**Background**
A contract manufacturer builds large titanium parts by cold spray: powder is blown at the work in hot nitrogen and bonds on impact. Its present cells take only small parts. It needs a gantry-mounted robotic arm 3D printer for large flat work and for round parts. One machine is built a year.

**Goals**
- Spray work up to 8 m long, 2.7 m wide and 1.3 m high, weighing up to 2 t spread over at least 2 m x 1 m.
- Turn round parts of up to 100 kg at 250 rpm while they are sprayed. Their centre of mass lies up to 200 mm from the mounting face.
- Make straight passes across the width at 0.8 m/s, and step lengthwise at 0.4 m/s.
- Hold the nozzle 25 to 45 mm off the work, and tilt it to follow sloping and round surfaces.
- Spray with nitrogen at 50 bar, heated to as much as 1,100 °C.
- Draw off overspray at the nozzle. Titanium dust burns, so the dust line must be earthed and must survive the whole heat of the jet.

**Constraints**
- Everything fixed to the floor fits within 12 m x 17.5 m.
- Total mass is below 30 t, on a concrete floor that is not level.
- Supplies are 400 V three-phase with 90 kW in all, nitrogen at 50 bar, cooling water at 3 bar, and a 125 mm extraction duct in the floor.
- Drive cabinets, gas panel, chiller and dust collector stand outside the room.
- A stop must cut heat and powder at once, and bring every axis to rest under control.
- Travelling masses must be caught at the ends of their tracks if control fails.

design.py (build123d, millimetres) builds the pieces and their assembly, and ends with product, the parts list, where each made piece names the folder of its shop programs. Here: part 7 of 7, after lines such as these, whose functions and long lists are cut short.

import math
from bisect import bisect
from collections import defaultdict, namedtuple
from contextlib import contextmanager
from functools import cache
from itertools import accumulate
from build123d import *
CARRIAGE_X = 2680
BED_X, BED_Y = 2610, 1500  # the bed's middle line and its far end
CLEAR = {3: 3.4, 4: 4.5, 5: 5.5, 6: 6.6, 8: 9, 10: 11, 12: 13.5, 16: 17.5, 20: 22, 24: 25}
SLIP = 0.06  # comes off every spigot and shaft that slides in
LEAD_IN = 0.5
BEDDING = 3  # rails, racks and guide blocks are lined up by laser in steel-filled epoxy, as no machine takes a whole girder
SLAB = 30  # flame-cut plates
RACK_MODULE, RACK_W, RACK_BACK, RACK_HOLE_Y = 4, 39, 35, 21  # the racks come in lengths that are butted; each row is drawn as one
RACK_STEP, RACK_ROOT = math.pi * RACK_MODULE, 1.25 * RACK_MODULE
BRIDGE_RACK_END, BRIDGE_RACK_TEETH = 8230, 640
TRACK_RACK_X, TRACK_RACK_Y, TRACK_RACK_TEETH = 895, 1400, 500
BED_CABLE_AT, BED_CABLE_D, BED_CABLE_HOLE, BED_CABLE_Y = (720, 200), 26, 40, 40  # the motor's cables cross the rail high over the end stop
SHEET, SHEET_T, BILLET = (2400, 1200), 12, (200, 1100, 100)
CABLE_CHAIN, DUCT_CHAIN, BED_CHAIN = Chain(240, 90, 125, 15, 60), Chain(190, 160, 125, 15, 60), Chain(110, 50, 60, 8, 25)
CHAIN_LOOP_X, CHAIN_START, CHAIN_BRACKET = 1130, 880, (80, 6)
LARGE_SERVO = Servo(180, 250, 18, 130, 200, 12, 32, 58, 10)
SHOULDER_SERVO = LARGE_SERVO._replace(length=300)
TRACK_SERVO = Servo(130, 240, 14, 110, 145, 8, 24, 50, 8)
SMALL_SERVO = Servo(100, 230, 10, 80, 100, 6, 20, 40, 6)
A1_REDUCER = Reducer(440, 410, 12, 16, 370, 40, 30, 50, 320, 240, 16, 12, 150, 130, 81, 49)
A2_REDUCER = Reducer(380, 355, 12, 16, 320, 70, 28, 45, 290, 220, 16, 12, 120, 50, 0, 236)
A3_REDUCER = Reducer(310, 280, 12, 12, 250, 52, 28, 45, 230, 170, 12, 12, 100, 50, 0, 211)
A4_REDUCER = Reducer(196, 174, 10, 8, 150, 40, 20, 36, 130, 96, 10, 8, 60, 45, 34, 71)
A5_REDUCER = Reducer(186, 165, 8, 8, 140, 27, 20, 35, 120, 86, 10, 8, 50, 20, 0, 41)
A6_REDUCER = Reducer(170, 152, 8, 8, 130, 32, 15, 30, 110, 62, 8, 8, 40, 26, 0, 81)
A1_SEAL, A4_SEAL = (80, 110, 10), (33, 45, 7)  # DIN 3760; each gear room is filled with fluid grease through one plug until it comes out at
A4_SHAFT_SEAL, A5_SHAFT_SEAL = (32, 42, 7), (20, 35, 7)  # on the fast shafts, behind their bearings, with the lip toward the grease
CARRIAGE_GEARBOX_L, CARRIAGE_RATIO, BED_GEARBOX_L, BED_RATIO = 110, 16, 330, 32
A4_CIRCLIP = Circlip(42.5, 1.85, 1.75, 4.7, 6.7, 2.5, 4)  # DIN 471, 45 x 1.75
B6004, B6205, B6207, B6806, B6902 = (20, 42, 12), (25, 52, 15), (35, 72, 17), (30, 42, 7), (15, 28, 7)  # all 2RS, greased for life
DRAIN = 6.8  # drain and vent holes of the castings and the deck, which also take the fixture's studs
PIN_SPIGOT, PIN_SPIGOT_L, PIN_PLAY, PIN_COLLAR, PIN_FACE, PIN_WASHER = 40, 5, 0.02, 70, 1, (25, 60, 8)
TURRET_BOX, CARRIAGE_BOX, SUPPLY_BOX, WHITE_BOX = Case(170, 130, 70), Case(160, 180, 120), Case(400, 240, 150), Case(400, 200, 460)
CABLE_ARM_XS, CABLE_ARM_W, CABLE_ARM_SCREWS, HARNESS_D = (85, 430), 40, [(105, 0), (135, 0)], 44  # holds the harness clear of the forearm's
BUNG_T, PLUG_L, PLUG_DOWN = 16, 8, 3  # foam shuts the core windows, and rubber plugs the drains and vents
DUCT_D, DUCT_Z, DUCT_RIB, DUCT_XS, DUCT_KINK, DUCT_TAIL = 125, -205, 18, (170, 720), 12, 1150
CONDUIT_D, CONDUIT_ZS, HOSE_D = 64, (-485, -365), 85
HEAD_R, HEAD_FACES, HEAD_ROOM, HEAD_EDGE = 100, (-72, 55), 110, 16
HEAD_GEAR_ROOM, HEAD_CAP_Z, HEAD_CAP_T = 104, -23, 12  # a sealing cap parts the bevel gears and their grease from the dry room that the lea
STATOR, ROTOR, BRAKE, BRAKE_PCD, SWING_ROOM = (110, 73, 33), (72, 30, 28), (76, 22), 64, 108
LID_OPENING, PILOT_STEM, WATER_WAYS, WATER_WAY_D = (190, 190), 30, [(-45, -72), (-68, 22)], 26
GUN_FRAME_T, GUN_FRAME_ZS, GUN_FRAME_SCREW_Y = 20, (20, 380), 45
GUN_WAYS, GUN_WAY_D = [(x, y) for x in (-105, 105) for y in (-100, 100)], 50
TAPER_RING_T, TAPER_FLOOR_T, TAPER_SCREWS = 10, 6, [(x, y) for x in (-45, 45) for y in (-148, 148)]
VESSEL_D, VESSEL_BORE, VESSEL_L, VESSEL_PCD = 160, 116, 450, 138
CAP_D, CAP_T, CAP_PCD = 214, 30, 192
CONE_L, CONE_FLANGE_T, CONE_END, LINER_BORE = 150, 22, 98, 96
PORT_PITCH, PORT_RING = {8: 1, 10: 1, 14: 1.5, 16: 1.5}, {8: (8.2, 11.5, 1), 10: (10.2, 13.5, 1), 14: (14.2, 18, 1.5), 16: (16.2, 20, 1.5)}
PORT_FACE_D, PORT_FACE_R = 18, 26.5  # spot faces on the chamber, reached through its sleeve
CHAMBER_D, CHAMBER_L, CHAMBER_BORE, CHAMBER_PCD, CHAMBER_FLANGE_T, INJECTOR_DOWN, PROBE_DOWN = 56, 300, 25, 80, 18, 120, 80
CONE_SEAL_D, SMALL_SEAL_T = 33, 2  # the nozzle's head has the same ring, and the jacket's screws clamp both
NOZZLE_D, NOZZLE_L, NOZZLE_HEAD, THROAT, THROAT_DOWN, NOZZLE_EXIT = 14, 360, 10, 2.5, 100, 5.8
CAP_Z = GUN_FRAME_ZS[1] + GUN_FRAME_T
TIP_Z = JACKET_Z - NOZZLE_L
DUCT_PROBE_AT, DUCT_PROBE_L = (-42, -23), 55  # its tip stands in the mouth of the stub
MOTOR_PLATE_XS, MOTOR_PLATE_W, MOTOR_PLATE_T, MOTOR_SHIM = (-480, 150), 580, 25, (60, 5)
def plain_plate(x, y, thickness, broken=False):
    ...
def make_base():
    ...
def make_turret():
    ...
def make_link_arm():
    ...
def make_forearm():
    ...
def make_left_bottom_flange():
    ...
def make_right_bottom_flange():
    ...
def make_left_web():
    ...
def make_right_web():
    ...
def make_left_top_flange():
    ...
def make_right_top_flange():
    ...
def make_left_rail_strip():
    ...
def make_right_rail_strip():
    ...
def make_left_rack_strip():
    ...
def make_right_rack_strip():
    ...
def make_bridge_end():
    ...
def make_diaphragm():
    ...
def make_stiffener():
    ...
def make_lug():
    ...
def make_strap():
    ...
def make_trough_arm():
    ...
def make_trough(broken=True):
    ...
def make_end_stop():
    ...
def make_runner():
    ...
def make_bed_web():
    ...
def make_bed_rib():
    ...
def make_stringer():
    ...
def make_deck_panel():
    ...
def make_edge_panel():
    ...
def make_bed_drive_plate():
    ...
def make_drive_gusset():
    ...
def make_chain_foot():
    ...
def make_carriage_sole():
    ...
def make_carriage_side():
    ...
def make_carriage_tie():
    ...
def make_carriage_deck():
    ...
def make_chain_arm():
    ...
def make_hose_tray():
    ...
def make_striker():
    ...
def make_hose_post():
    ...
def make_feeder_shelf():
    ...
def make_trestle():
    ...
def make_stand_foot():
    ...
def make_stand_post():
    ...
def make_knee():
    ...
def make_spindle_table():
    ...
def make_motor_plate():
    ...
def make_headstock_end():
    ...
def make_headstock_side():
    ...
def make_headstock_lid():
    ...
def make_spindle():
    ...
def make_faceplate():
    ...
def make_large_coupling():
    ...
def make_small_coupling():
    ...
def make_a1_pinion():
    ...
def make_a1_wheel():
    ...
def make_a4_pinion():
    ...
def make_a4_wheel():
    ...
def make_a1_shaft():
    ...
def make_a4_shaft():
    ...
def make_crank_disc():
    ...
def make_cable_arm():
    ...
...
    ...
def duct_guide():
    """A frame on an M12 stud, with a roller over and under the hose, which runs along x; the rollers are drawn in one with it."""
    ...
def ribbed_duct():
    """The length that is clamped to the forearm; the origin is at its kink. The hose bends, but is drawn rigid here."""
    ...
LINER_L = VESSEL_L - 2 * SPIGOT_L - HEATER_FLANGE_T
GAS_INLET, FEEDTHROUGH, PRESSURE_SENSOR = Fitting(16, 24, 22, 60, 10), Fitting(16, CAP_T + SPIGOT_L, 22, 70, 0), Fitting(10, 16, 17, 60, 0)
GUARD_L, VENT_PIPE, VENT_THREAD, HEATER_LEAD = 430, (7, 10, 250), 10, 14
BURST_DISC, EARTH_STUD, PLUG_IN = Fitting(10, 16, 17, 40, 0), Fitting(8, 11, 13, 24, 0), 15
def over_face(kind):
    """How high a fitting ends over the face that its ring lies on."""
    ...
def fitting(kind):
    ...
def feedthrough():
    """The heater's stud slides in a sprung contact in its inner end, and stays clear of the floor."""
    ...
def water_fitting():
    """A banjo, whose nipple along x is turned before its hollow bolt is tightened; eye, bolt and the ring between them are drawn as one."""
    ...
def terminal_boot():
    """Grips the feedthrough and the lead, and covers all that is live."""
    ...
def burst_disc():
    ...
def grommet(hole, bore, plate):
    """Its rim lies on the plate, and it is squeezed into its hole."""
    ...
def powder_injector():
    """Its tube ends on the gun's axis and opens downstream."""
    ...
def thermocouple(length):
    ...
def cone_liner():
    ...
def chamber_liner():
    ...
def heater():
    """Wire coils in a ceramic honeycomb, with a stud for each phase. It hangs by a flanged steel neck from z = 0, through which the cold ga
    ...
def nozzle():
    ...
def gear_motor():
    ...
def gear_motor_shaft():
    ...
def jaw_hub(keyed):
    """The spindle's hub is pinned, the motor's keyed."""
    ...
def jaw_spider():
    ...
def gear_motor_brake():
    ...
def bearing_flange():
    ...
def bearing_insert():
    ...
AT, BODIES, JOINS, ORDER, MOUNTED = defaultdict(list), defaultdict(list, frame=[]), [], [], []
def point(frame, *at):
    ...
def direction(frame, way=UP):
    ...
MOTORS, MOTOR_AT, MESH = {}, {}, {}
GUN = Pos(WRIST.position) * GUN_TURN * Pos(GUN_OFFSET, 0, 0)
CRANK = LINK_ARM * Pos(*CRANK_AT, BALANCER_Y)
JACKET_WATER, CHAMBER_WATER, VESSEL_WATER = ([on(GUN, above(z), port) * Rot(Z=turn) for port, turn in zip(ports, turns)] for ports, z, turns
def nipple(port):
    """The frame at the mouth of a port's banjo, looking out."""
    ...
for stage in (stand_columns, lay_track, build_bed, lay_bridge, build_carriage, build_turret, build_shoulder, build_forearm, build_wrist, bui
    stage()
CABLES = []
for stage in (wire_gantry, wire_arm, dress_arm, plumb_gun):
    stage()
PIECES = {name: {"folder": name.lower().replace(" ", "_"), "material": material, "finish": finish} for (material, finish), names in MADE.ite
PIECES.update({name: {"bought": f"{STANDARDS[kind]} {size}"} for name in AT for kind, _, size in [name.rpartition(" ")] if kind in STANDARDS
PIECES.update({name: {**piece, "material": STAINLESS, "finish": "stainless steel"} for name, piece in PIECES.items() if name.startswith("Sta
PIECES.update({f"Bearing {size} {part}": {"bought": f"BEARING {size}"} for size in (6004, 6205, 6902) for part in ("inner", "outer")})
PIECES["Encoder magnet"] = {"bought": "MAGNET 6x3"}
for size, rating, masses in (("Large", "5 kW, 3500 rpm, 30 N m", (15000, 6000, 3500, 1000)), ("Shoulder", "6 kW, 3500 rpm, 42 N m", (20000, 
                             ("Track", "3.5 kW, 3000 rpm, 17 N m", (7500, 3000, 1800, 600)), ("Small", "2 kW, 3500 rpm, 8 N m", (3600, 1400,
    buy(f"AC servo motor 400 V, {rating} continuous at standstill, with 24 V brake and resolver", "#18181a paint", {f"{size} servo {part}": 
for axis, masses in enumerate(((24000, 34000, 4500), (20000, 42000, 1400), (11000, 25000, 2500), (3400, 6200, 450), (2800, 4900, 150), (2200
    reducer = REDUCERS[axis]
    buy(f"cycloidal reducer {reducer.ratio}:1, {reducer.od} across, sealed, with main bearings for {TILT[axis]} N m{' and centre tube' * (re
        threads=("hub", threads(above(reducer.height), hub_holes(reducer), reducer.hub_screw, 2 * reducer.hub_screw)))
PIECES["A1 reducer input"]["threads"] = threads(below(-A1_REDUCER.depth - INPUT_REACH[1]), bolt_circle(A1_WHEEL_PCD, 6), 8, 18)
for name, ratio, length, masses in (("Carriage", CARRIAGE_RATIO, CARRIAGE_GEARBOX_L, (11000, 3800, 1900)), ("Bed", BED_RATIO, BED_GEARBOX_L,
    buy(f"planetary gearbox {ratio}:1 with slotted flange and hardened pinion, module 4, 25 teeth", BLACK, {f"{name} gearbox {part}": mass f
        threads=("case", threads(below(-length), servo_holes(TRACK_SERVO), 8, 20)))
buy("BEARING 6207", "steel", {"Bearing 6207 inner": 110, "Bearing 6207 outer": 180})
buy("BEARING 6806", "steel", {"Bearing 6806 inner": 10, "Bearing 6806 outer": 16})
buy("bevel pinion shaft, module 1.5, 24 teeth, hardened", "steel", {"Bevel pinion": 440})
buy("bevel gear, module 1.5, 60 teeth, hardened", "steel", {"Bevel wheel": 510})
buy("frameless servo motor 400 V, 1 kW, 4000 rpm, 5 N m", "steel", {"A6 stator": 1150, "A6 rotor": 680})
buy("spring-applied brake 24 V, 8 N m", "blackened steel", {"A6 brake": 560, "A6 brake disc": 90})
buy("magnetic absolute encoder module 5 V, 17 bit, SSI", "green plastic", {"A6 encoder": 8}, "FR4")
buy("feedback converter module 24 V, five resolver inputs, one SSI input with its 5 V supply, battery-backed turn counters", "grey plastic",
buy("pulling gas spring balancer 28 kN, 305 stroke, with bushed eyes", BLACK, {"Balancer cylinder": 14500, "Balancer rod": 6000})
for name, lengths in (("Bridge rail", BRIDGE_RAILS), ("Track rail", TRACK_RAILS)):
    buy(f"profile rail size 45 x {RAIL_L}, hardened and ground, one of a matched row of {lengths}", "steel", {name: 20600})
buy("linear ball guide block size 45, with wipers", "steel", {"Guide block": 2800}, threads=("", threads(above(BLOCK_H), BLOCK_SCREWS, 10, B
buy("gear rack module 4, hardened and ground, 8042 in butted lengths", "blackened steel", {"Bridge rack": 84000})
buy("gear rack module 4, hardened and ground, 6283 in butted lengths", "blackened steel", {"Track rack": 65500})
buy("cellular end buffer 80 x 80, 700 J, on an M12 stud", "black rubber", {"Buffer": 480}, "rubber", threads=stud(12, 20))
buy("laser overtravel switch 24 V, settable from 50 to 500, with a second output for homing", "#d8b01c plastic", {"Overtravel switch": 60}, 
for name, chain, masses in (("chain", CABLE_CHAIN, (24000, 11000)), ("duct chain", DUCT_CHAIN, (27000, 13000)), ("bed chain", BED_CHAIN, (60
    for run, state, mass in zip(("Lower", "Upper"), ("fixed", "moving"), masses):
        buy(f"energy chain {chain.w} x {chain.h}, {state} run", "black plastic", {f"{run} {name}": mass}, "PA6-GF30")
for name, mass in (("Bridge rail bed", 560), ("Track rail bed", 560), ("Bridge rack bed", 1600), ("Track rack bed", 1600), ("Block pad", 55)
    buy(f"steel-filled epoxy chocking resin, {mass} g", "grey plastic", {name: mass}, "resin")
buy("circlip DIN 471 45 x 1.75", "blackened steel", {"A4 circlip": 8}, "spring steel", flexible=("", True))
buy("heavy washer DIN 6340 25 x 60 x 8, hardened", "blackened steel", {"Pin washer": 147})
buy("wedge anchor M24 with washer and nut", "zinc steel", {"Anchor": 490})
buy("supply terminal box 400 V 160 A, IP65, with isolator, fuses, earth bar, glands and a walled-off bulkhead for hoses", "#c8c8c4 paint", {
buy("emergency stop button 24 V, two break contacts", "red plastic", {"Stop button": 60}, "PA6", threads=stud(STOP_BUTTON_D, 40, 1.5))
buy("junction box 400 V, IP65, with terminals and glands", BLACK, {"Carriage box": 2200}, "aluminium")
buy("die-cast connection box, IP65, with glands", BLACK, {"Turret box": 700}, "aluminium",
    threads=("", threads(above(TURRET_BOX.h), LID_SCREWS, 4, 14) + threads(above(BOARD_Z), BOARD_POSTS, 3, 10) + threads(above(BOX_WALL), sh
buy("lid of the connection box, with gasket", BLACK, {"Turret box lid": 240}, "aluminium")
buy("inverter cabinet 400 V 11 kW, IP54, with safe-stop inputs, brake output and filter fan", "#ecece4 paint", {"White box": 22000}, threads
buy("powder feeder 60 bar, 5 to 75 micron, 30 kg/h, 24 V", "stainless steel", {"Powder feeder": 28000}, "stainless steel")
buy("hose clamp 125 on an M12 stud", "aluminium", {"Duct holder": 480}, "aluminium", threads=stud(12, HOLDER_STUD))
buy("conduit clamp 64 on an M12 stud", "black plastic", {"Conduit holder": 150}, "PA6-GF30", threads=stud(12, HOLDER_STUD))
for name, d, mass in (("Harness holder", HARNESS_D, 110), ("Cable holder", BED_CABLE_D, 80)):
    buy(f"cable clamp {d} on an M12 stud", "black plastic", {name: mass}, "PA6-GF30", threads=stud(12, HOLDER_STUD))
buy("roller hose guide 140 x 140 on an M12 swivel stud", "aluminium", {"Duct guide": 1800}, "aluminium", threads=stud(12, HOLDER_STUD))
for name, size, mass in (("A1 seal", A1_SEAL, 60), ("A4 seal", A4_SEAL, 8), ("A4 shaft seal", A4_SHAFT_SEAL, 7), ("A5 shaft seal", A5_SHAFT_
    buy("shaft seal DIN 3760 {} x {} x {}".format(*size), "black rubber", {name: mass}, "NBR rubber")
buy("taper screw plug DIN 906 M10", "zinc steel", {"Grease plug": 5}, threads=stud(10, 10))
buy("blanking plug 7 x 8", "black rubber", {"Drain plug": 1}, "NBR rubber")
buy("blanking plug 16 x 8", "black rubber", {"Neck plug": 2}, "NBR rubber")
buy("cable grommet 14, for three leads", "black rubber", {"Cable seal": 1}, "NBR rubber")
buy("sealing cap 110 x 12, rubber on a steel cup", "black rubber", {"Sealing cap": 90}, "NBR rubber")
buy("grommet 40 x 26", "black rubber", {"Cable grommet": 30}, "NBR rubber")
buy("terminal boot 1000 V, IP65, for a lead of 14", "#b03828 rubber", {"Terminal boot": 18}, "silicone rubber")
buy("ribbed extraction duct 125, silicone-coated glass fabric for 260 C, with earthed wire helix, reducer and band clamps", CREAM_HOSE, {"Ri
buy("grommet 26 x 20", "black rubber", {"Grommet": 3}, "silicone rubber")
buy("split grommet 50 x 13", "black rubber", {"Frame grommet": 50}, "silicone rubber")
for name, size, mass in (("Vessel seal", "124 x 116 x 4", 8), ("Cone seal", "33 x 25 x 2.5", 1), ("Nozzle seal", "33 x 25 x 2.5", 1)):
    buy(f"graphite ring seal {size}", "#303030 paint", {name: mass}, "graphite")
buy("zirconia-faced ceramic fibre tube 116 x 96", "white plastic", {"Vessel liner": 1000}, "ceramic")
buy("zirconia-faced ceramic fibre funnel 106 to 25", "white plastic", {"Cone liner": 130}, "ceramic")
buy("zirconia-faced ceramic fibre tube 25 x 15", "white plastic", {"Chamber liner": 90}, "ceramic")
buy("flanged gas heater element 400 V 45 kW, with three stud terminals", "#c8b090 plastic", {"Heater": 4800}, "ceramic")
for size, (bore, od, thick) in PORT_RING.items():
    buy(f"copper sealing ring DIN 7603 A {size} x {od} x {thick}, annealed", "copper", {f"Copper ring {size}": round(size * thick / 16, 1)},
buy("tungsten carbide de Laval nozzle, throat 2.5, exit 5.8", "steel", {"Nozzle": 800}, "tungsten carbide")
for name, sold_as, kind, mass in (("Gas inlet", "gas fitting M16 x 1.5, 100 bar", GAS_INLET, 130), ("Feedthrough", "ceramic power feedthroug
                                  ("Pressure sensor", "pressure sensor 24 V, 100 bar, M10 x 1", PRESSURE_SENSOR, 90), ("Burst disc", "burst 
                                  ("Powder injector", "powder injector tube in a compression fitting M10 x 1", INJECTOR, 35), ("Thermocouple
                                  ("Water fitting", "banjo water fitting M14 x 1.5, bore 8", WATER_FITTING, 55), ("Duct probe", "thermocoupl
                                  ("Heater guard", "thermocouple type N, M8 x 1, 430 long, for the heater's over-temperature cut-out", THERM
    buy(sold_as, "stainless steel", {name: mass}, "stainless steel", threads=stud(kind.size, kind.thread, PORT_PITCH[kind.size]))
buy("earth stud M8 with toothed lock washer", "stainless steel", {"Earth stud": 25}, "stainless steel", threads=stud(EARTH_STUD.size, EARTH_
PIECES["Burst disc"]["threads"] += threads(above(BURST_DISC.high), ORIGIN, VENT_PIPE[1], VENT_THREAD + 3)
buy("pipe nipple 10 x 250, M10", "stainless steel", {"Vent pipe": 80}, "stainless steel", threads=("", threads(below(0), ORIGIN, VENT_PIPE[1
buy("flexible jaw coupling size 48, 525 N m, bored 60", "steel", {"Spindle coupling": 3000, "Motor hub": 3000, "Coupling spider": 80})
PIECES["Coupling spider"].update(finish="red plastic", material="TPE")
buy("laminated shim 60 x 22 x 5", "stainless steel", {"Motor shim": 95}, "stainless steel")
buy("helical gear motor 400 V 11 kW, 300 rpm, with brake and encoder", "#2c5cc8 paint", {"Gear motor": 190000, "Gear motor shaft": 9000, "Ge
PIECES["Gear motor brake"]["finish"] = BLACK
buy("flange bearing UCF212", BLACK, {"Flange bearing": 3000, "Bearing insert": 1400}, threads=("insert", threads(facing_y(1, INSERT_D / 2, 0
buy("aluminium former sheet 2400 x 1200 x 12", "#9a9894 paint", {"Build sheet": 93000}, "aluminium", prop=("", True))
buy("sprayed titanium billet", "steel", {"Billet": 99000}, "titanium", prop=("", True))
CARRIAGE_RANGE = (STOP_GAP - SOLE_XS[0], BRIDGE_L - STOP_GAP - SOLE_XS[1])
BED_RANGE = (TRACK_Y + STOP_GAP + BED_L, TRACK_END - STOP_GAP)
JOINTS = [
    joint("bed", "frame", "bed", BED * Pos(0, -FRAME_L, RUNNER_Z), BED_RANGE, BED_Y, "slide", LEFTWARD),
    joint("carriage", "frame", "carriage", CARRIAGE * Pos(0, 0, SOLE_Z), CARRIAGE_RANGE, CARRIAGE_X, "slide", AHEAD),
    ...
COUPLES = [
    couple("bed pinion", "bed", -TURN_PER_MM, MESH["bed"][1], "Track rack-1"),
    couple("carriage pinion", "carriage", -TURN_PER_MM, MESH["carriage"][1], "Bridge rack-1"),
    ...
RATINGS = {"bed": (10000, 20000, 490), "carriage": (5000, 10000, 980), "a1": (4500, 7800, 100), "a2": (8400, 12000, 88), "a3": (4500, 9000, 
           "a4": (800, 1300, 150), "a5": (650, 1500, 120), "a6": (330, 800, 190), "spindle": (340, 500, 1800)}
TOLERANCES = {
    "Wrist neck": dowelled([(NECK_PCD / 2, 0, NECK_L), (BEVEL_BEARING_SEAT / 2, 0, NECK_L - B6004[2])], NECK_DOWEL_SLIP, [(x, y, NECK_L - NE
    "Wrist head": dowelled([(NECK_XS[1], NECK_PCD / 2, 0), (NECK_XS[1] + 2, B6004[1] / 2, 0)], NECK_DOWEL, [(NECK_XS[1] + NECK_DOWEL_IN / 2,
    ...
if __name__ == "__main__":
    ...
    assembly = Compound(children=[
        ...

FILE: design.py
        *[at * piece for piece in [make_striker()] for at in AT["Striker"]],  # Striker
        *[at * piece for piece in [make_link_bung()] for at in AT["Link bung"]],  # Link bung
        *[at * piece for piece in [make_bed_web()] for at in AT["Bed web"]],  # Bed web
        *[at * piece for piece in [make_bed_rib()] for at in AT["Bed rib"]],  # Bed rib
        *[at * piece for piece in [make_runner()] for at in AT["Runner"]],  # Runner
        *[at * piece for piece in [make_stringer()] for at in AT["Stringer"]],  # Stringer
        AT["Bed drive plate"][0] * make_bed_drive_plate(),  # Bed drive plate-1
        AT["Drive gusset"][0] * make_drive_gusset(),  # Drive gusset-1
        AT["Chain foot"][0] * make_chain_foot(),  # Chain foot-1
        *[at * piece for piece in [make_deck_panel()] for at in AT["Deck panel"]],  # Deck panel
        *[at * piece for piece in [make_edge_panel()] for at in AT["Edge panel"]],  # Edge panel
        *[at * piece for piece in [make_end_stop()] for at in AT["End stop"]],  # End stop
        AT["Left bottom flange"][0] * make_left_bottom_flange(),  # Left bottom flange-1
        *[at * piece for piece in [make_left_web()] for at in AT["Left web"]],  # Left web
        *[at * piece for piece in [make_bridge_end()] for at in AT["Bridge end"]],  # Bridge end
        *[at * piece for piece in [make_diaphragm()] for at in AT["Diaphragm"]],  # Diaphragm
        *[at * piece for piece in [make_stiffener()] for at in AT["Stiffener"]],  # Stiffener
        *[at * piece for piece in [make_lug()] for at in AT["Lug"]],  # Lug
        *[at * piece for piece in [make_strap()] for at in AT["Strap"]],  # Strap
        AT["Left top flange"][0] * make_left_top_flange(),  # Left top flange-1
        *[at * piece for piece in [make_left_rail_strip()] for at in AT["Left rail strip"]],  # Left rail strip
        AT["Left rack strip"][0] * make_left_rack_strip(),  # Left rack strip-1
        *[at * piece for piece in [make_trough_arm()] for at in AT["Trough arm"]],  # Trough arm
        AT["Right bottom flange"][0] * make_right_bottom_flange(),  # Right bottom flange-1
        *[at * piece for piece in [make_right_web()] for at in AT["Right web"]],  # Right web
        AT["Right top flange"][0] * make_right_top_flange(),  # Right top flange-1
        *[at * piece for piece in [make_right_rail_strip()] for at in AT["Right rail strip"]],  # Right rail strip
        AT["Right rack strip"][0] * make_right_rack_strip(),  # Right rack strip-1
        *[at * piece for piece in [make_trough()] for at in AT["Trough"]],  # Trough
        AT["Carriage sole"][0] * make_carriage_sole(),  # Carriage sole-1
        *[at * piece for piece in [make_carriage_side()] for at in AT["Carriage side"]],  # Carriage side
        *[at * piece for piece in [make_carriage_tie()] for at in AT["Carriage tie"]],  # Carriage tie
        AT["Carriage deck"][0] * make_carriage_deck(),  # Carriage deck-1
        AT["Chain arm"][0] * make_chain_arm(),  # Chain arm-1
        AT["Hose post"][0] * make_hose_post(),  # Hose post-1
        AT["Hose tray"][0] * make_hose_tray(),  # Hose tray-1
        AT["Feeder shelf"][0] * make_feeder_shelf(),  # Feeder shelf-1
        AT["Trestle"][0] * make_trestle(),  # Trestle-1
        AT["Turret"][0] * make_turret(),  # Turret-1
        AT["A1 shaft"][0] * make_a1_shaft(),  # A1 shaft-1
        AT["A1 pinion"][0] * make_a1_pinion(),  # A1 pinion-1
        AT["Large coupling"][0] * make_large_coupling(),  # Large coupling-1
        AT["A1 wheel"][0] * make_a1_wheel(),  # A1 wheel-1
        AT["Base"][0] * make_base(),  # Base-1
        AT["Brake board"][0] * make_brake_board(),  # Brake board-1
        AT["Outrigger"][0] * make_outrigger(),  # Outrigger-1
        AT["Link arm"][0] * make_link_arm(),  # Link arm-1
        AT["Crank disc"][0] * make_crank_disc(),  # Crank disc-1
        AT["Cable arm"][0] * make_cable_arm(),  # Cable arm-1
        AT["Anchor foot"][0] * make_anchor_foot(),  # Anchor foot-1
        AT["Anchor post"][0] * make_anchor_post(),  # Anchor post-1
        *[at * piece for piece in [make_balancer_pin()] for at in AT["Balancer pin"]],  # Balancer pin
        AT["Forearm"][0] * make_forearm(),  # Forearm-1
        AT["Gear case"][0] * make_gear_case(),  # Gear case-1
        AT["Forearm bung"][0] * make_forearm_bung(),  # Forearm bung-1
        AT["Bearing keeper"][0] * make_bearing_keeper(),  # Bearing keeper-1
        AT["A4 shaft"][0] * make_a4_shaft(),  # A4 shaft-1
        AT["A4 pinion"][0] * make_a4_pinion(),  # A4 pinion-1
        *[at * piece for piece in [make_small_coupling()] for at in AT["Small coupling"]],  # Small coupling
        AT["A4 wheel"][0] * make_a4_wheel(),  # A4 wheel-1
        AT["Wrist tube"][0] * make_wrist_tube(),  # Wrist tube-1
        AT["Tube flange"][0] * make_tube_flange(),  # Tube flange-1
        *[at * piece for piece in [make_bar_arm()] for at in AT["Bar arm"]],  # Bar arm
        AT["Upper bar"][0] * make_upper_bar(),  # Upper bar-1
        AT["Lower bar"][0] * make_lower_bar(),  # Lower bar-1
        AT["Wrist head"][0] * make_wrist_head(),  # Wrist head-1
        AT["Wrist neck"][0] * make_wrist_neck(),  # Wrist neck-1
        AT["Trunnion"][0] * make_trunnion(),  # Trunnion-1
        AT["Drive yoke"][0] * make_drive_yoke(),  # Drive yoke-1
        AT["Swing housing"][0] * make_swing_housing(),  # Swing housing-1
        AT["Rotor shaft"][0] * make_rotor_shaft(),  # Rotor shaft-1
        AT["Swing cap"][0] * make_swing_cap(),  # Swing cap-1
        AT["Bearing yoke"][0] * make_bearing_yoke(),  # Bearing yoke-1
        *[at * piece for piece in [make_yoke_cover()] for at in AT["Yoke cover"]],  # Yoke cover
        AT["Cable drum"][0] * make_cable_drum(),  # Cable drum-1
        AT["Tool flange"][0] * make_tool_flange(),  # Tool flange-1
        AT["Back plate"][0] * make_back_plate(),  # Back plate-1
        AT["Pilot"][0] * make_pilot(),  # Pilot-1
        *[at * piece for piece in [make_gun_frame()] for at in AT["Gun frame"]],  # Gun frame
        *[at * piece for piece in [make_gun_brace()] for at in AT["Gun brace"]],  # Gun brace
        AT["Strut foot"][0] * make_strut_foot(),  # Strut foot-1
        AT["Strut"][0] * make_strut(),  # Strut-1
        AT["Strut head"][0] * make_strut_head(),  # Strut head-1
        AT["Vessel cone"][0] * make_vessel_cone(),  # Vessel cone-1
        AT["Vessel"][0] * make_vessel(),  # Vessel-1
        AT["Vessel cap"][0] * make_vessel_cap(),  # Vessel cap-1
        AT["Mixing chamber"][0] * make_mixing_chamber(),  # Mixing chamber-1
        AT["Water jacket"][0] * make_water_jacket(),  # Water jacket-1
        AT["Vessel sleeve"][0] * make_vessel_sleeve(),  # Vessel sleeve-1
        AT["Chamber sleeve"][0] * make_chamber_sleeve(),  # Chamber sleeve-1
        AT["Jacket sleeve"][0] * make_jacket_sleeve(),  # Jacket sleeve-1
        *[at * piece for piece in [make_water_socket()] for at in AT["Water socket"]],  # Water socket
        AT["Taper floor"][0] * make_taper_floor(),  # Taper floor-1
        *[at * piece for piece in [make_stay()] for at in AT["Stay"]],  # Stay
        AT["Near taper"][0] * make_near_taper(),  # Near taper-1
        AT["Far taper"][0] * make_far_taper(),  # Far taper-1
        AT["Taper ring"][0] * make_taper_ring(),  # Taper ring-1
        AT["Collar"][0] * make_collar(),  # Collar-1
        AT["Collar stub"][0] * make_collar_stub(),  # Collar stub-1
        AT["Far shroud"][0] * make_far_shroud(),  # Far shroud-1
        AT["Shroud lid"][0] * make_shroud_lid(),  # Shroud lid-1
        AT["Near shroud"][0] * make_near_shroud(),  # Near shroud-1
        AT["Stand foot"][0] * make_stand_foot(),  # Stand foot-1
        AT["Stand post"][0] * make_stand_post(),  # Stand post-1
        AT["Spindle table"][0] * make_spindle_table(),  # Spindle table-1
        *[at * piece for piece in [make_knee()] for at in AT["Knee"]],  # Knee
        *[at * piece for piece in [make_headstock_end()] for at in AT["Headstock end"]],  # Headstock end
        *[at * piece for piece in [make_headstock_side()] for at in AT["Headstock side"]],  # Headstock side
        AT["Headstock lid"][0] * make_headstock_lid(),  # Headstock lid-1
        AT["Spindle"][0] * make_spindle(),  # Spindle-1
        AT["Motor plate"][0] * make_motor_plate(),  # Motor plate-1
        AT["Faceplate"][0] * make_faceplate(),  # Faceplate-1
        *[at * piece for piece in [anchor()] for at in AT["Anchor"]],  # Anchor
        *[at * piece for piece in [fitting(EARTH_STUD)] for at in AT["Earth stud"]],  # Earth stud
        AT["Supply box"][0] * supply_box(),  # Supply box-1
        AT["Stop button"][0] * stop_button(),  # Stop button-1
        *[at * piece for piece in [rail()] for at in AT["Track rail"]],  # Track rail
        AT["Track rack"][0] * rack(TRACK_RACK_TEETH),  # Track rack-1
        *[at * piece for piece in [guide_block()] for at in AT["Guide block"]],  # Guide block
        AT["Bed gearbox case"][0] * gearbox_case(BED_GEARBOX_L),  # Bed gearbox case-1
        AT["Bed gearbox pinion"][0] * gearbox_output(),  # Bed gearbox pinion-1
        AT["Bed gearbox input"][0] * gearbox_input(BED_GEARBOX_L),  # Bed gearbox input-1
        *[at * piece for piece in [servo_stator(TRACK_SERVO)] for at in AT["Track servo stator"]],  # Track servo stator
        *[at * piece for piece in [servo_rotor(TRACK_SERVO)] for at in AT["Track servo rotor"]],  # Track servo rotor
        *[at * piece for piece in [servo_brake(TRACK_SERVO)] for at in AT["Track servo brake"]],  # Track servo brake
        *[at * piece for piece in [servo_resolver(TRACK_SERVO)] for at in AT["Track servo resolver"]],  # Track servo resolver
        *[at * piece for piece in [buffer()] for at in AT["Buffer"]],  # Buffer
        *[at * piece for piece in [overtravel_switch()] for at in AT["Overtravel switch"]],  # Overtravel switch
        *[at * piece for piece in [plain_plate(*SHEET, SHEET_T)] for at in AT["Build sheet"]],  # Build sheet
        AT["Billet"][0] * plain_plate(*BILLET),  # Billet-1
        *[at * piece for piece in [rail()] for at in AT["Bridge rail"]],  # Bridge rail
        AT["Bridge rack"][0] * rack(BRIDGE_RACK_TEETH),  # Bridge rack-1
        AT["Lower chain"][0] * lower_chain(CABLE_CHAIN, CHAIN_START - CHAIN_LOOP_X, CHAIN_ENDS[0]),  # Lower chain-1
        AT["Lower duct chain"][0] * lower_chain(DUCT_CHAIN, CHAIN_START - CHAIN_LOOP_X, CHAIN_ENDS[0]),  # Lower duct chain-1
        AT["Lower bed chain"][0] * lower_chain(BED_CHAIN, -BED_CHAIN.link, BED_CHAIN_ENDS[0]),  # Lower bed chain-1
        *[at * piece for piece in [rail_bed()] for at in AT["Bridge rail bed"]],  # Bridge rail bed
        *[at * piece for piece in [rail_bed()] for at in AT["Track rail bed"]],  # Track rail bed
        AT["Bridge rack bed"][0] * bridge_rack_bed(),  # Bridge rack bed-1
        AT["Track rack bed"][0] * plain_plate(TRACK_RACK_TEETH * RACK_STEP, BEDDING, RACK_W),  # Track rack bed-1
        *[at * piece for piece in [block_pad()] for at in AT["Block pad"]],  # Block pad
        AT["Carriage gearbox case"][0] * gearbox_case(CARRIAGE_GEARBOX_L),  # Carriage gearbox case-1
        AT["Carriage gearbox pinion"][0] * gearbox_output(),  # Carriage gearbox pinion-1
        AT["Carriage gearbox input"][0] * gearbox_input(CARRIAGE_GEARBOX_L),  # Carriage gearbox input-1
        AT["Carriage box"][0] * enclosure(CARRIAGE_BOX, CARRIAGE_GLANDS),  # Carriage box-1
        AT["Upper chain"][0] * upper_chain(CABLE_CHAIN, CHAIN_R, CHAIN_ENDS[1]),  # Upper chain-1
        AT["Upper duct chain"][0] * upper_chain(DUCT_CHAIN, CHAIN_R, CHAIN_ENDS[1]),  # Upper duct chain-1
        AT["Upper bed chain"][0] * upper_chain(BED_CHAIN, BED_CHAIN_R, BED_CHAIN_ENDS[1], hung=True),  # Upper bed chain-1
        AT["Duct guide"][0] * duct_guide(),  # Duct guide-1
        AT["Cable holder"][0] * hose_holder(BED_CABLE_D),  # Cable holder-1

        *[at * piece for piece in [hose_holder(HARNESS_D)] for at in AT["Harness holder"]],  # Harness holder
        AT["Cable grommet"][0] * grommet(BED_CABLE_HOLE, BED_CABLE_D, SLAB),  # Cable grommet-1
        AT["A1 seal"][0] * lip_seal(*A1_SEAL),  # A1 seal-1
        AT["A4 circlip"][0] * circlip(A4_CIRCLIP),  # A4 circlip-1
        AT["A4 seal"][0] * lip_seal(*A4_SEAL),  # A4 seal-1
        AT["A4 shaft seal"][0] * lip_seal(*A4_SHAFT_SEAL),  # A4 shaft seal-1
        AT["A5 shaft seal"][0] * lip_seal(*A5_SHAFT_SEAL),  # A5 shaft seal-1
        AT["Sealing cap"][0] * sealing_cap(HEAD_ROOM, HEAD_CAP_T),  # Sealing cap-1
        *[at * piece for piece in [set_screw(10, 10)] for at in AT["Grease plug"]],  # Grease plug
        *[at * piece for piece in [dowel(DRAIN + 0.4, PLUG_L)] for at in AT["Drain plug"]],  # Drain plug
        AT["Neck plug"][0] * dowel(ANVIL_WAY + 0.8, PLUG_L),  # Neck plug-1
        *[at * piece for piece in [cable_seal()] for at in AT["Cable seal"]],  # Cable seal
        *[at * piece for piece in [hose_holder(DUCT_D)] for at in AT["Duct holder"]],  # Duct holder
        AT["Powder feeder"][0] * powder_feeder(),  # Powder feeder-1
        AT["Bearing 6207 inner"][0] * inner_ring(B6207),  # Bearing 6207 inner-1
        AT["Bearing 6207 outer"][0] * outer_ring(B6207),  # Bearing 6207 outer-1
        AT["A1 reducer case"][0] * reducer_case(A1_REDUCER),  # A1 reducer case-1
        AT["A1 reducer hub"][0] * reducer_hub(A1_REDUCER),  # A1 reducer hub-1
        AT["A1 reducer input"][0] * reducer_input(A1_REDUCER, 1),  # A1 reducer input-1
        *[at * piece for piece in [servo_stator(LARGE_SERVO)] for at in AT["Large servo stator"]],  # Large servo stator
        *[at * piece for piece in [servo_rotor(LARGE_SERVO)] for at in AT["Large servo rotor"]],  # Large servo rotor
        *[at * piece for piece in [servo_brake(LARGE_SERVO)] for at in AT["Large servo brake"]],  # Large servo brake
        *[at * piece for piece in [servo_resolver(LARGE_SERVO)] for at in AT["Large servo resolver"]],  # Large servo resolver
        AT["Turret box"][0] * turret_box(),  # Turret box-1
        AT["Resolver converter"][0] * converter(),  # Resolver converter-1
        AT["Turret box lid"][0] * turret_box_lid(),  # Turret box lid-1
        *[at * piece for piece in [hose_holder(CONDUIT_D)] for at in AT["Conduit holder"]],  # Conduit holder
        AT["A2 reducer case"][0] * reducer_case(A2_REDUCER),  # A2 reducer case-1
        AT["A2 reducer hub"][0] * reducer_hub(A2_REDUCER),  # A2 reducer hub-1
        AT["A2 reducer input"][0] * reducer_input(A2_REDUCER, 2),  # A2 reducer input-1
        AT["Shoulder servo stator"][0] * servo_stator(SHOULDER_SERVO),  # Shoulder servo stator-1
        AT["Shoulder servo rotor"][0] * servo_rotor(SHOULDER_SERVO),  # Shoulder servo rotor-1
        AT["Shoulder servo brake"][0] * servo_brake(SHOULDER_SERVO),  # Shoulder servo brake-1
        AT["Shoulder servo resolver"][0] * servo_resolver(SHOULDER_SERVO),  # Shoulder servo resolver-1
        AT["Balancer cylinder"][0] * balancer_cylinder(),  # Balancer cylinder-1
        AT["Balancer rod"][0] * balancer_rod(),  # Balancer rod-1
        *[at * piece for piece in [ring(*PIN_WASHER)] for at in AT["Pin washer"]],  # Pin washer
        AT["A3 reducer case"][0] * reducer_case(A3_REDUCER),  # A3 reducer case-1
        AT["A3 reducer hub"][0] * reducer_hub(A3_REDUCER),  # A3 reducer hub-1
        AT["A3 reducer input"][0] * reducer_input(A3_REDUCER, 3),  # A3 reducer input-1
        AT["Bearing 6806 inner"][0] * inner_ring(B6806),  # Bearing 6806 inner-1
        AT["Bearing 6806 outer"][0] * outer_ring(B6806),  # Bearing 6806 outer-1
        AT["A4 reducer case"][0] * reducer_case(A4_REDUCER),  # A4 reducer case-1
        AT["A4 reducer hub"][0] * reducer_hub(A4_REDUCER),  # A4 reducer hub-1
        AT["A4 reducer input"][0] * reducer_input(A4_REDUCER, 4),  # A4 reducer input-1
        *[at * piece for piece in [servo_stator(SMALL_SERVO)] for at in AT["Small servo stator"]],  # Small servo stator
        *[at * piece for piece in [servo_rotor(SMALL_SERVO)] for at in AT["Small servo rotor"]],  # Small servo rotor
        *[at * piece for piece in [servo_brake(SMALL_SERVO)] for at in AT["Small servo brake"]],  # Small servo brake
        *[at * piece for piece in [servo_resolver(SMALL_SERVO)] for at in AT["Small servo resolver"]],  # Small servo resolver
        AT["Bevel pinion"][0] * bevel_pinion(),  # Bevel pinion-1
        *[at * piece for piece in [inner_ring(B6004)] for at in AT["Bearing 6004 inner"]],  # Bearing 6004 inner
        *[at * piece for piece in [outer_ring(B6004)] for at in AT["Bearing 6004 outer"]],  # Bearing 6004 outer
        AT["A5 reducer case"][0] * reducer_case(A5_REDUCER),  # A5 reducer case-1
        AT["A5 reducer hub"][0] * reducer_hub(A5_REDUCER),  # A5 reducer hub-1
        AT["A5 reducer input"][0] * reducer_input(A5_REDUCER, 5),  # A5 reducer input-1
        AT["Bevel wheel"][0] * bevel_wheel(),  # Bevel wheel-1
        AT["Bearing 6902 inner"][0] * inner_ring(B6902),  # Bearing 6902 inner-1
        AT["Bearing 6902 outer"][0] * outer_ring(B6902),  # Bearing 6902 outer-1
        AT["A6 stator"][0] * ring(STATOR[1], STATOR[0] - SLIP, STATOR[2], LEAD_IN),  # A6 stator-1
        AT["A6 rotor"][0] * ring(ROTOR[1], ROTOR[0], ROTOR[2], LEAD_IN),  # A6 rotor-1
        AT["Encoder magnet"][0] * magnet(6, 3),  # Encoder magnet-1
        AT["A6 brake"][0] * brake_body(),  # A6 brake-1
        AT["A6 brake disc"][0] * brake_disc(),  # A6 brake disc-1
        AT["A6 encoder"][0] * encoder(),  # A6 encoder-1
        AT["A6 reducer case"][0] * reducer_case(A6_REDUCER),  # A6 reducer case-1
        AT["A6 reducer hub"][0] * reducer_hub(A6_REDUCER),  # A6 reducer hub-1
        AT["A6 reducer input"][0] * reducer_input(A6_REDUCER, 6),  # A6 reducer input-1
        AT["Bearing 6205 inner"][0] * inner_ring(B6205),  # Bearing 6205 inner-1
        AT["Bearing 6205 outer"][0] * outer_ring(B6205),  # Bearing 6205 outer-1
        *[at * piece for piece in [grommet(GUN_WAY_D, 13, GUN_FRAME_T)] for at in AT["Frame grommet"]],  # Frame grommet
        AT["Cone liner"][0] * cone_liner(),  # Cone liner-1
        *[at * piece for piece in [ring(VESSEL_BORE, SEAL_D - 0.2, SEAL_T)] for at in AT["Vessel seal"]],  # Vessel seal
        AT["Vessel liner"][0] * ring(LINER_BORE, VESSEL_BORE - 0.2, LINER_L),  # Vessel liner-1
        AT["Heater"][0] * heater(),  # Heater-1
        AT["Gas inlet"][0] * fitting(GAS_INLET),  # Gas inlet-1
        *[at * piece for piece in [feedthrough()] for at in AT["Feedthrough"]],  # Feedthrough
        AT["Pressure sensor"][0] * fitting(PRESSURE_SENSOR),  # Pressure sensor-1
        AT["Burst disc"][0] * burst_disc(),  # Burst disc-1
        AT["Cone seal"][0] * ring(CHAMBER_BORE, CONE_SEAL_D - 0.2, SMALL_SEAL_T),  # Cone seal-1
        AT["Chamber liner"][0] * chamber_liner(),  # Chamber liner-1
        AT["Powder injector"][0] * powder_injector(),  # Powder injector-1
        AT["Thermocouple"][0] * thermocouple(PORT_FACE_R - 1),  # Thermocouple-1
        AT["Heater guard"][0] * thermocouple(GUARD_L),  # Heater guard-1
        AT["Duct probe"][0] * thermocouple(DUCT_PROBE_L),  # Duct probe-1
        *[at * piece for piece in [ring(*PORT_RING[8])] for at in AT["Copper ring 8"]],  # Copper ring 8
        *[at * piece for piece in [ring(*PORT_RING[10])] for at in AT["Copper ring 10"]],  # Copper ring 10
        *[at * piece for piece in [ring(*PORT_RING[14])] for at in AT["Copper ring 14"]],  # Copper ring 14
        *[at * piece for piece in [ring(*PORT_RING[16])] for at in AT["Copper ring 16"]],  # Copper ring 16
        AT["Vent pipe"][0] * ring(*VENT_PIPE),  # Vent pipe-1
        *[at * piece for piece in [terminal_boot()] for at in AT["Terminal boot"]],  # Terminal boot
        AT["Nozzle seal"][0] * ring(CHAMBER_BORE, CONE_SEAL_D - 0.2, SMALL_SEAL_T),  # Nozzle seal-1
        AT["Nozzle"][0] * nozzle(),  # Nozzle-1
        *[at * piece for piece in [water_fitting()] for at in AT["Water fitting"]],  # Water fitting
        *[at * piece for piece in [grommet(WATER_WAY_D, 20, TAPER_FLOOR_T)] for at in AT["Grommet"]],  # Grommet
        AT["Ribbed duct"][0] * ribbed_duct(),  # Ribbed duct-1
        *[at * piece for piece in [bearing_flange()] for at in AT["Flange bearing"]],  # Flange bearing
        *[at * piece for piece in [bearing_insert()] for at in AT["Bearing insert"]],  # Bearing insert
        AT["Gear motor"][0] * gear_motor(),  # Gear motor-1
        AT["Gear motor shaft"][0] * gear_motor_shaft(),  # Gear motor shaft-1
        AT["Gear motor brake"][0] * gear_motor_brake(),  # Gear motor brake-1
        AT["Spindle coupling"][0] * jaw_hub(keyed=False),  # Spindle coupling-1
        AT["Motor hub"][0] * jaw_hub(keyed=True),  # Motor hub-1
        AT["Coupling spider"][0] * jaw_spider(),  # Coupling spider-1
        *[at * piece for piece in [ring(CLEAR[20], *MOTOR_SHIM)] for at in AT["Motor shim"]],  # Motor shim
        AT["White box"][0] * white_box(),  # White box-1
        *[at * piece for piece in [hex_bolt(16, 50)] for at in AT["Bolt M16x50"]],  # Bolt M16x50
        *[at * piece for piece in [hex_bolt(16, 60)] for at in AT["Bolt M16x60"]],  # Bolt M16x60
        *[at * piece for piece in [hex_bolt(20, 50)] for at in AT["Bolt M20x50"]],  # Bolt M20x50
        *[at * piece for piece in [hex_bolt(20, 80)] for at in AT["Bolt M20x80"]],  # Bolt M20x80
        *[at * piece for piece in [hex_bolt(20, 120)] for at in AT["Bolt M20x120"]],  # Bolt M20x120
        *[at * piece for piece in [hex_bolt(24, 80)] for at in AT["Bolt M24x80"]],  # Bolt M24x80
        *[at * piece for piece in [hex_bolt(24, 100)] for at in AT["Bolt M24x100"]],  # Bolt M24x100
        *[at * piece for piece in [button_screw(5, 12)] for at in AT["Button screw M5x12"]],  # Button screw M5x12
        *[at * piece for piece in [nut(16)] for at in AT["Nut M16"]],  # Nut M16
        *[at * piece for piece in [dowel(6, 32)] for at in AT["Pin 6x32"]],  # Pin 6x32
        *[at * piece for piece in [dowel(12, 30)] for at in AT["Pin 12x30"]],  # Pin 12x30
        AT["Pin 8x40"][0] * dowel(8, 40),  # Pin 8x40-1
        *[at * piece for piece in [dowel(10, 24)] for at in AT["Pin 10x24"]],  # Pin 10x24
        AT["Pin 10x30"][0] * dowel(10, 30),  # Pin 10x30-1
        AT["Pin 10x55"][0] * dowel(10, 55),  # Pin 10x55-1
        *[at * piece for piece in [dowel(12, 100)] for at in AT["Pin 12x100"]],  # Pin 12x100
        *[at * piece for piece in [dowel(8, 60)] for at in AT["Pin 8x60"]],  # Pin 8x60
        *[at * piece for piece in [dowel(12, 40)] for at in AT["Pin 12x40"]],  # Pin 12x40
        *[at * piece for piece in [dowel(16, 40)] for at in AT["Pin 16x40"]],  # Pin 16x40
        *[at * piece for piece in [dowel(16, 60)] for at in AT["Pin 16x60"]],  # Pin 16x60
        *[at * piece for piece in [cap_screw(3, 8)] for at in AT["Screw M3x8"]],  # Screw M3x8
        *[at * piece for piece in [cap_screw(3, 12)] for at in AT["Screw M3x12"]],  # Screw M3x12
        *[at * piece for piece in [cap_screw(3, 30)] for at in AT["Screw M3x30"]],  # Screw M3x30
        *[at * piece for piece in [cap_screw(4, 10)] for at in AT["Screw M4x10"]],  # Screw M4x10
        *[at * piece for piece in [cap_screw(4, 12)] for at in AT["Screw M4x12"]],  # Screw M4x12
        *[at * piece for piece in [cap_screw(4, 16)] for at in AT["Screw M4x16"]],  # Screw M4x16
        *[at * piece for piece in [cap_screw(4, 30)] for at in AT["Screw M4x30"]],  # Screw M4x30
        *[at * piece for piece in [cap_screw(5, 12)] for at in AT["Screw M5x12"]],  # Screw M5x12
        *[at * piece for piece in [cap_screw(5, 16)] for at in AT["Screw M5x16"]],  # Screw M5x16
        *[at * piece for piece in [cap_screw(5, 30)] for at in AT["Screw M5x30"]],  # Screw M5x30
        *[at * piece for piece in [cap_screw(6, 16)] for at in AT["Screw M6x16"]],  # Screw M6x16
        *[at * piece for piece in [cap_screw(6, 20)] for at in AT["Screw M6x20"]],  # Screw M6x20
        *[at * piece for piece in [cap_screw(6, 30)] for at in AT["Screw M6x30"]],  # Screw M6x30
        *[at * piece for piece in [cap_screw(8, 12)] for at in AT["Screw M8x12"]],  # Screw M8x12
        *[at * piece for piece in [cap_screw(8, 20)] for at in AT["Screw M8x20"]],  # Screw M8x20
        *[at * piece for piece in [cap_screw(8, 25)] for at in AT["Screw M8x25"]],  # Screw M8x25
        *[at * piece for piece in [cap_screw(8, 30)] for at in AT["Screw M8x30"]],  # Screw M8x30
        *[at * piece for piece in [cap_screw(8, 35)] for at in AT["Screw M8x35"]],  # Screw M8x35
        *[at * piece for piece in [cap_screw(8, 40)] for at in AT["Screw M8x40"]],  # Screw M8x40
        *[at * piece for piece in [cap_screw(8, 45)] for at in AT["Screw M8x45"]],  # Screw M8x45
        *[at * piece for piece in [cap_screw(8, 60)] for at in AT["Screw M8x60"]],  # Screw M8x60
        *[at * piece for piece in [cap_screw(10, 35)] for at in AT["Screw M10x35"]],  # Screw M10x35
        *[at * piece for piece in [cap_screw(10, 40)] for at in AT["Screw M10x40"]],  # Screw M10x40
        *[at * piece for piece in [cap_screw(10, 45)] for at in AT["Screw M10x45"]],  # Screw M10x45
        *[at * piece for piece in [cap_screw(10, 50)] for at in AT["Screw M10x50"]],  # Screw M10x50
        *[at * piece for piece in [cap_screw(10, 140)] for at in AT["Screw M10x140"]],  # Screw M10x140
        *[at * piece for piece in [cap_screw(12, 40)] for at in AT["Screw M12x40"]],  # Screw M12x40
        *[at * piece for piece in [cap_screw(12, 45)] for at in AT["Screw M12x45"]],  # Screw M12x45
        *[at * piece for piece in [cap_screw(12, 50)] for at in AT["Screw M12x50"]],  # Screw M12x50
        *[at * piece for piece in [cap_screw(12, 160)] for at in AT["Screw M12x160"]],  # Screw M12x160
        *[at * piece for piece in [cap_screw(16, 40)] for at in AT["Screw M16x40"]],  # Screw M16x40
        *[at * piece for piece in [cap_screw(16, 50)] for at in AT["Screw M16x50"]],  # Screw M16x50
        *[at * piece for piece in [cap_screw(16, 60)] for at in AT["Screw M16x60"]],  # Screw M16x60
        *[at * piece for piece in [cap_screw(16, 80)] for at in AT["Screw M16x80"]],  # Screw M16x80
        *[at * piece for piece in [set_screw(10, 10)] for at in AT["Set screw M10x10"]],  # Set screw M10x10
        *[at * piece for piece in [cap_screw(6, 25)] for at in AT["Stainless screw M6x25"]],  # Stainless screw M6x25
        *[at * piece for piece in [cap_screw(8, 30)] for at in AT["Stainless screw M8x30"]],  # Stainless screw M8x30
        *[at * piece for piece in [cap_screw(10, 40)] for at in AT["Stainless screw M10x40"]],  # Stainless screw M10x40
        *[at * piece for piece in [cap_screw(10, 50)] for at in AT["Stainless screw M10x50"]],  # Stainless screw M10x50
        *[at * piece for piece in [sunk_screw(4, 12)] for at in AT["Stainless sunk screw M4x12"]],  # Stainless sunk screw M4x12
        *[at * piece for piece in [sunk_screw(10, 30)] for at in AT["Sunk screw M10x30"]],  # Sunk screw M10x30
        *[at * piece for piece in [washer(24)] for at in AT["Washer M24"]],  # Washer M24
    ])

    product = {
        "name": "Gantry cold spray metal printer",
        "yearly": 1,
        "pieces": PIECES,
        "bodies": dict(BODIES),
        "joins": JOINS,
        "joints": JOINTS,
        "couples": COUPLES,
        "loops": [{"between": ["balancer rod", "link"], "at": point(CRANK, 0, 0, 0), "axis": direction(CRANK)}],
        "stops": [{"joint": "bed", "at": BED_RANGE[0] - BED_Y, "between": ["Runner-1", "Buffer-1"]}, {"joint": "bed", "at": BED_RANGE[1] - BED_Y, "between": ["Runner-4", "Buffer-2"]},
                  {"joint": "carriage", "at": CARRIAGE_RANGE[0] - CARRIAGE_X, "between": ["Carriage sole-1", "Buffer-5"]},
                  {"joint": "carriage", "at": CARRIAGE_RANGE[1] - CARRIAGE_X, "between": ["Carriage sole-1", "Buffer-6"]}],
        "drives": [{"joint": axis, "by": MOTORS[axis], "rated": rated, "peak": peak, "speed": speed, "brake": True} for axis, (rated, peak, speed) in RATINGS.items()],
        "tools": [{"on": "Nozzle-1", "at": point(GUN, 0, 0, TIP_Z), "payload_kg": 10}],
        # Supply. Drives, heater controller, gas panel, chiller and collector stand outside the room and are left out; their lines end at column 2.
        #   560 V DC link, 60 A: one inverter for each servo (shoulder 26 A, 40 A peak; large 19 A, 35 A peak; track 11 A, 22 A peak; small 6 A, 14 A peak; A6 4 A, 9 A peak), by the
        #     34 mm trunk to the carriage box and the 34 mm harness to the turret box, then by each motor's own black cable; the bed's cable rides the chain in the track.
        #   400 V three-phase, 65 A: contactor, thyristor controller, 28 mm trunk, black conduit, one lead under a boot to each of the heater's three feedthroughs.
        #     The probes in the heater's hot end and in the collar each have a limit controller; either, or the flow switch of gas panel, chiller or dust collector, opens the contactor.
        #   400 V three-phase, 22 A: floor cable to the spindle's inverter in the white box, then to the gear motor, its brake and its encoder.
        #     The green floor cable brings that inverter its speed command, 24 V and both channels of the stop circuit.
        #   24 V, 10 A: brakes (0.7 A at most, in the motor cables; the arm's six through the brake board's diodes and release buttons), feedback converter, four overtravel
        #     switches, pressure sensor and powder feeder. Each brake coil is clamped at about 40 V, not shorted by a plain diode, so that it closes in some 50 ms.
        #   5 V, 0.1 A: from the converter to the A6 encoder. It and the arm's five resolvers reach the converter by the green cables; the resolvers of carriage and bed go
        #     through the supply box to their own inverters, the thermocouples by the black conduit. Carriage and bed home on their near switches, the arm on its reducers' marks.
        #   Each power cable has an earth core to its motor or box; the frame and the gun's vessel have earth studs of their own.
        #   The stop button's two channels, the room's door locks and the overtravel switches drop the heater's contactor and the feeder at once, and stop all nine drives in
        #     category 1: the inverters brake to rest and hold, the brakes close, and the safety relay takes the torque off 0.8 s after the trip.
        #     Only the axis whose own overtravel switch trips loses its torque at once, at its inverter.
        #   Nitrogen at 50 bar, cooling water and powder go through the yellow conduit; the cream hose draws dust from the collar.
        #   Trunks and conduits are drawn as single cables without their cores, couplings and reducers
        "cables": CABLES,
        "order": ORDER,
        "tolerances": TOLERANCES,
        "show": [
            {"move": {"a1": 2.5, "a2": 48, "a3": -55.3, "a4": -1, "a5": 2.6, "a6": 6.8}, "seconds": 1.1},
            {"move": {"carriage": -1000}, "seconds": 1.1, "steady": True},
            {"move": {"bed": 150}, "seconds": 0.4},
            {"move": {"a1": 16.5, "a2": 56.3, "a3": -75.3, "a4": -4.1, "a5": 6.7, "a6": 18.4}, "seconds": 0.9, "steady": True},
            {"move": {"bed": 300}, "seconds": 0.4},
            {"move": {"carriage": -1600}, "seconds": 0.7, "steady": True},
            {"move": {"bed": 1000, "carriage": -400, "a1": 0, "a2": -45, "a3": -10, "a4": -35, "a5": 30, "a6": 40, "spindle": 720}, "seconds": 1.6},
        ],
        "spec": {"grams": 27_000_000, "volts": 400, "watts": 90_000,
                 "loads": [{"in": "Vessel-1", "bar": 50}], "hot": {"Heater-1": 1100},
                 "flows": [{"of": "nitrogen", "bar": 50, "in": point(GUN, 0, 0, CAP_Z + CAP_T + over_face(GAS_INLET) - 2), "out": point(GUN, 0, 0, TIP_Z + 2), "bore": THROAT},
                           *({"of": "water", "bar": 3, **{end: point(nipple(port), 0, 0, -2) for end, port in zip(("in", "out"), ports)}, "bore": 2} for ports in (JACKET_WATER, CHAMBER_WATER, VESSEL_WATER))]},
        "stands": False,
        "mounted": MOUNTED,
    }
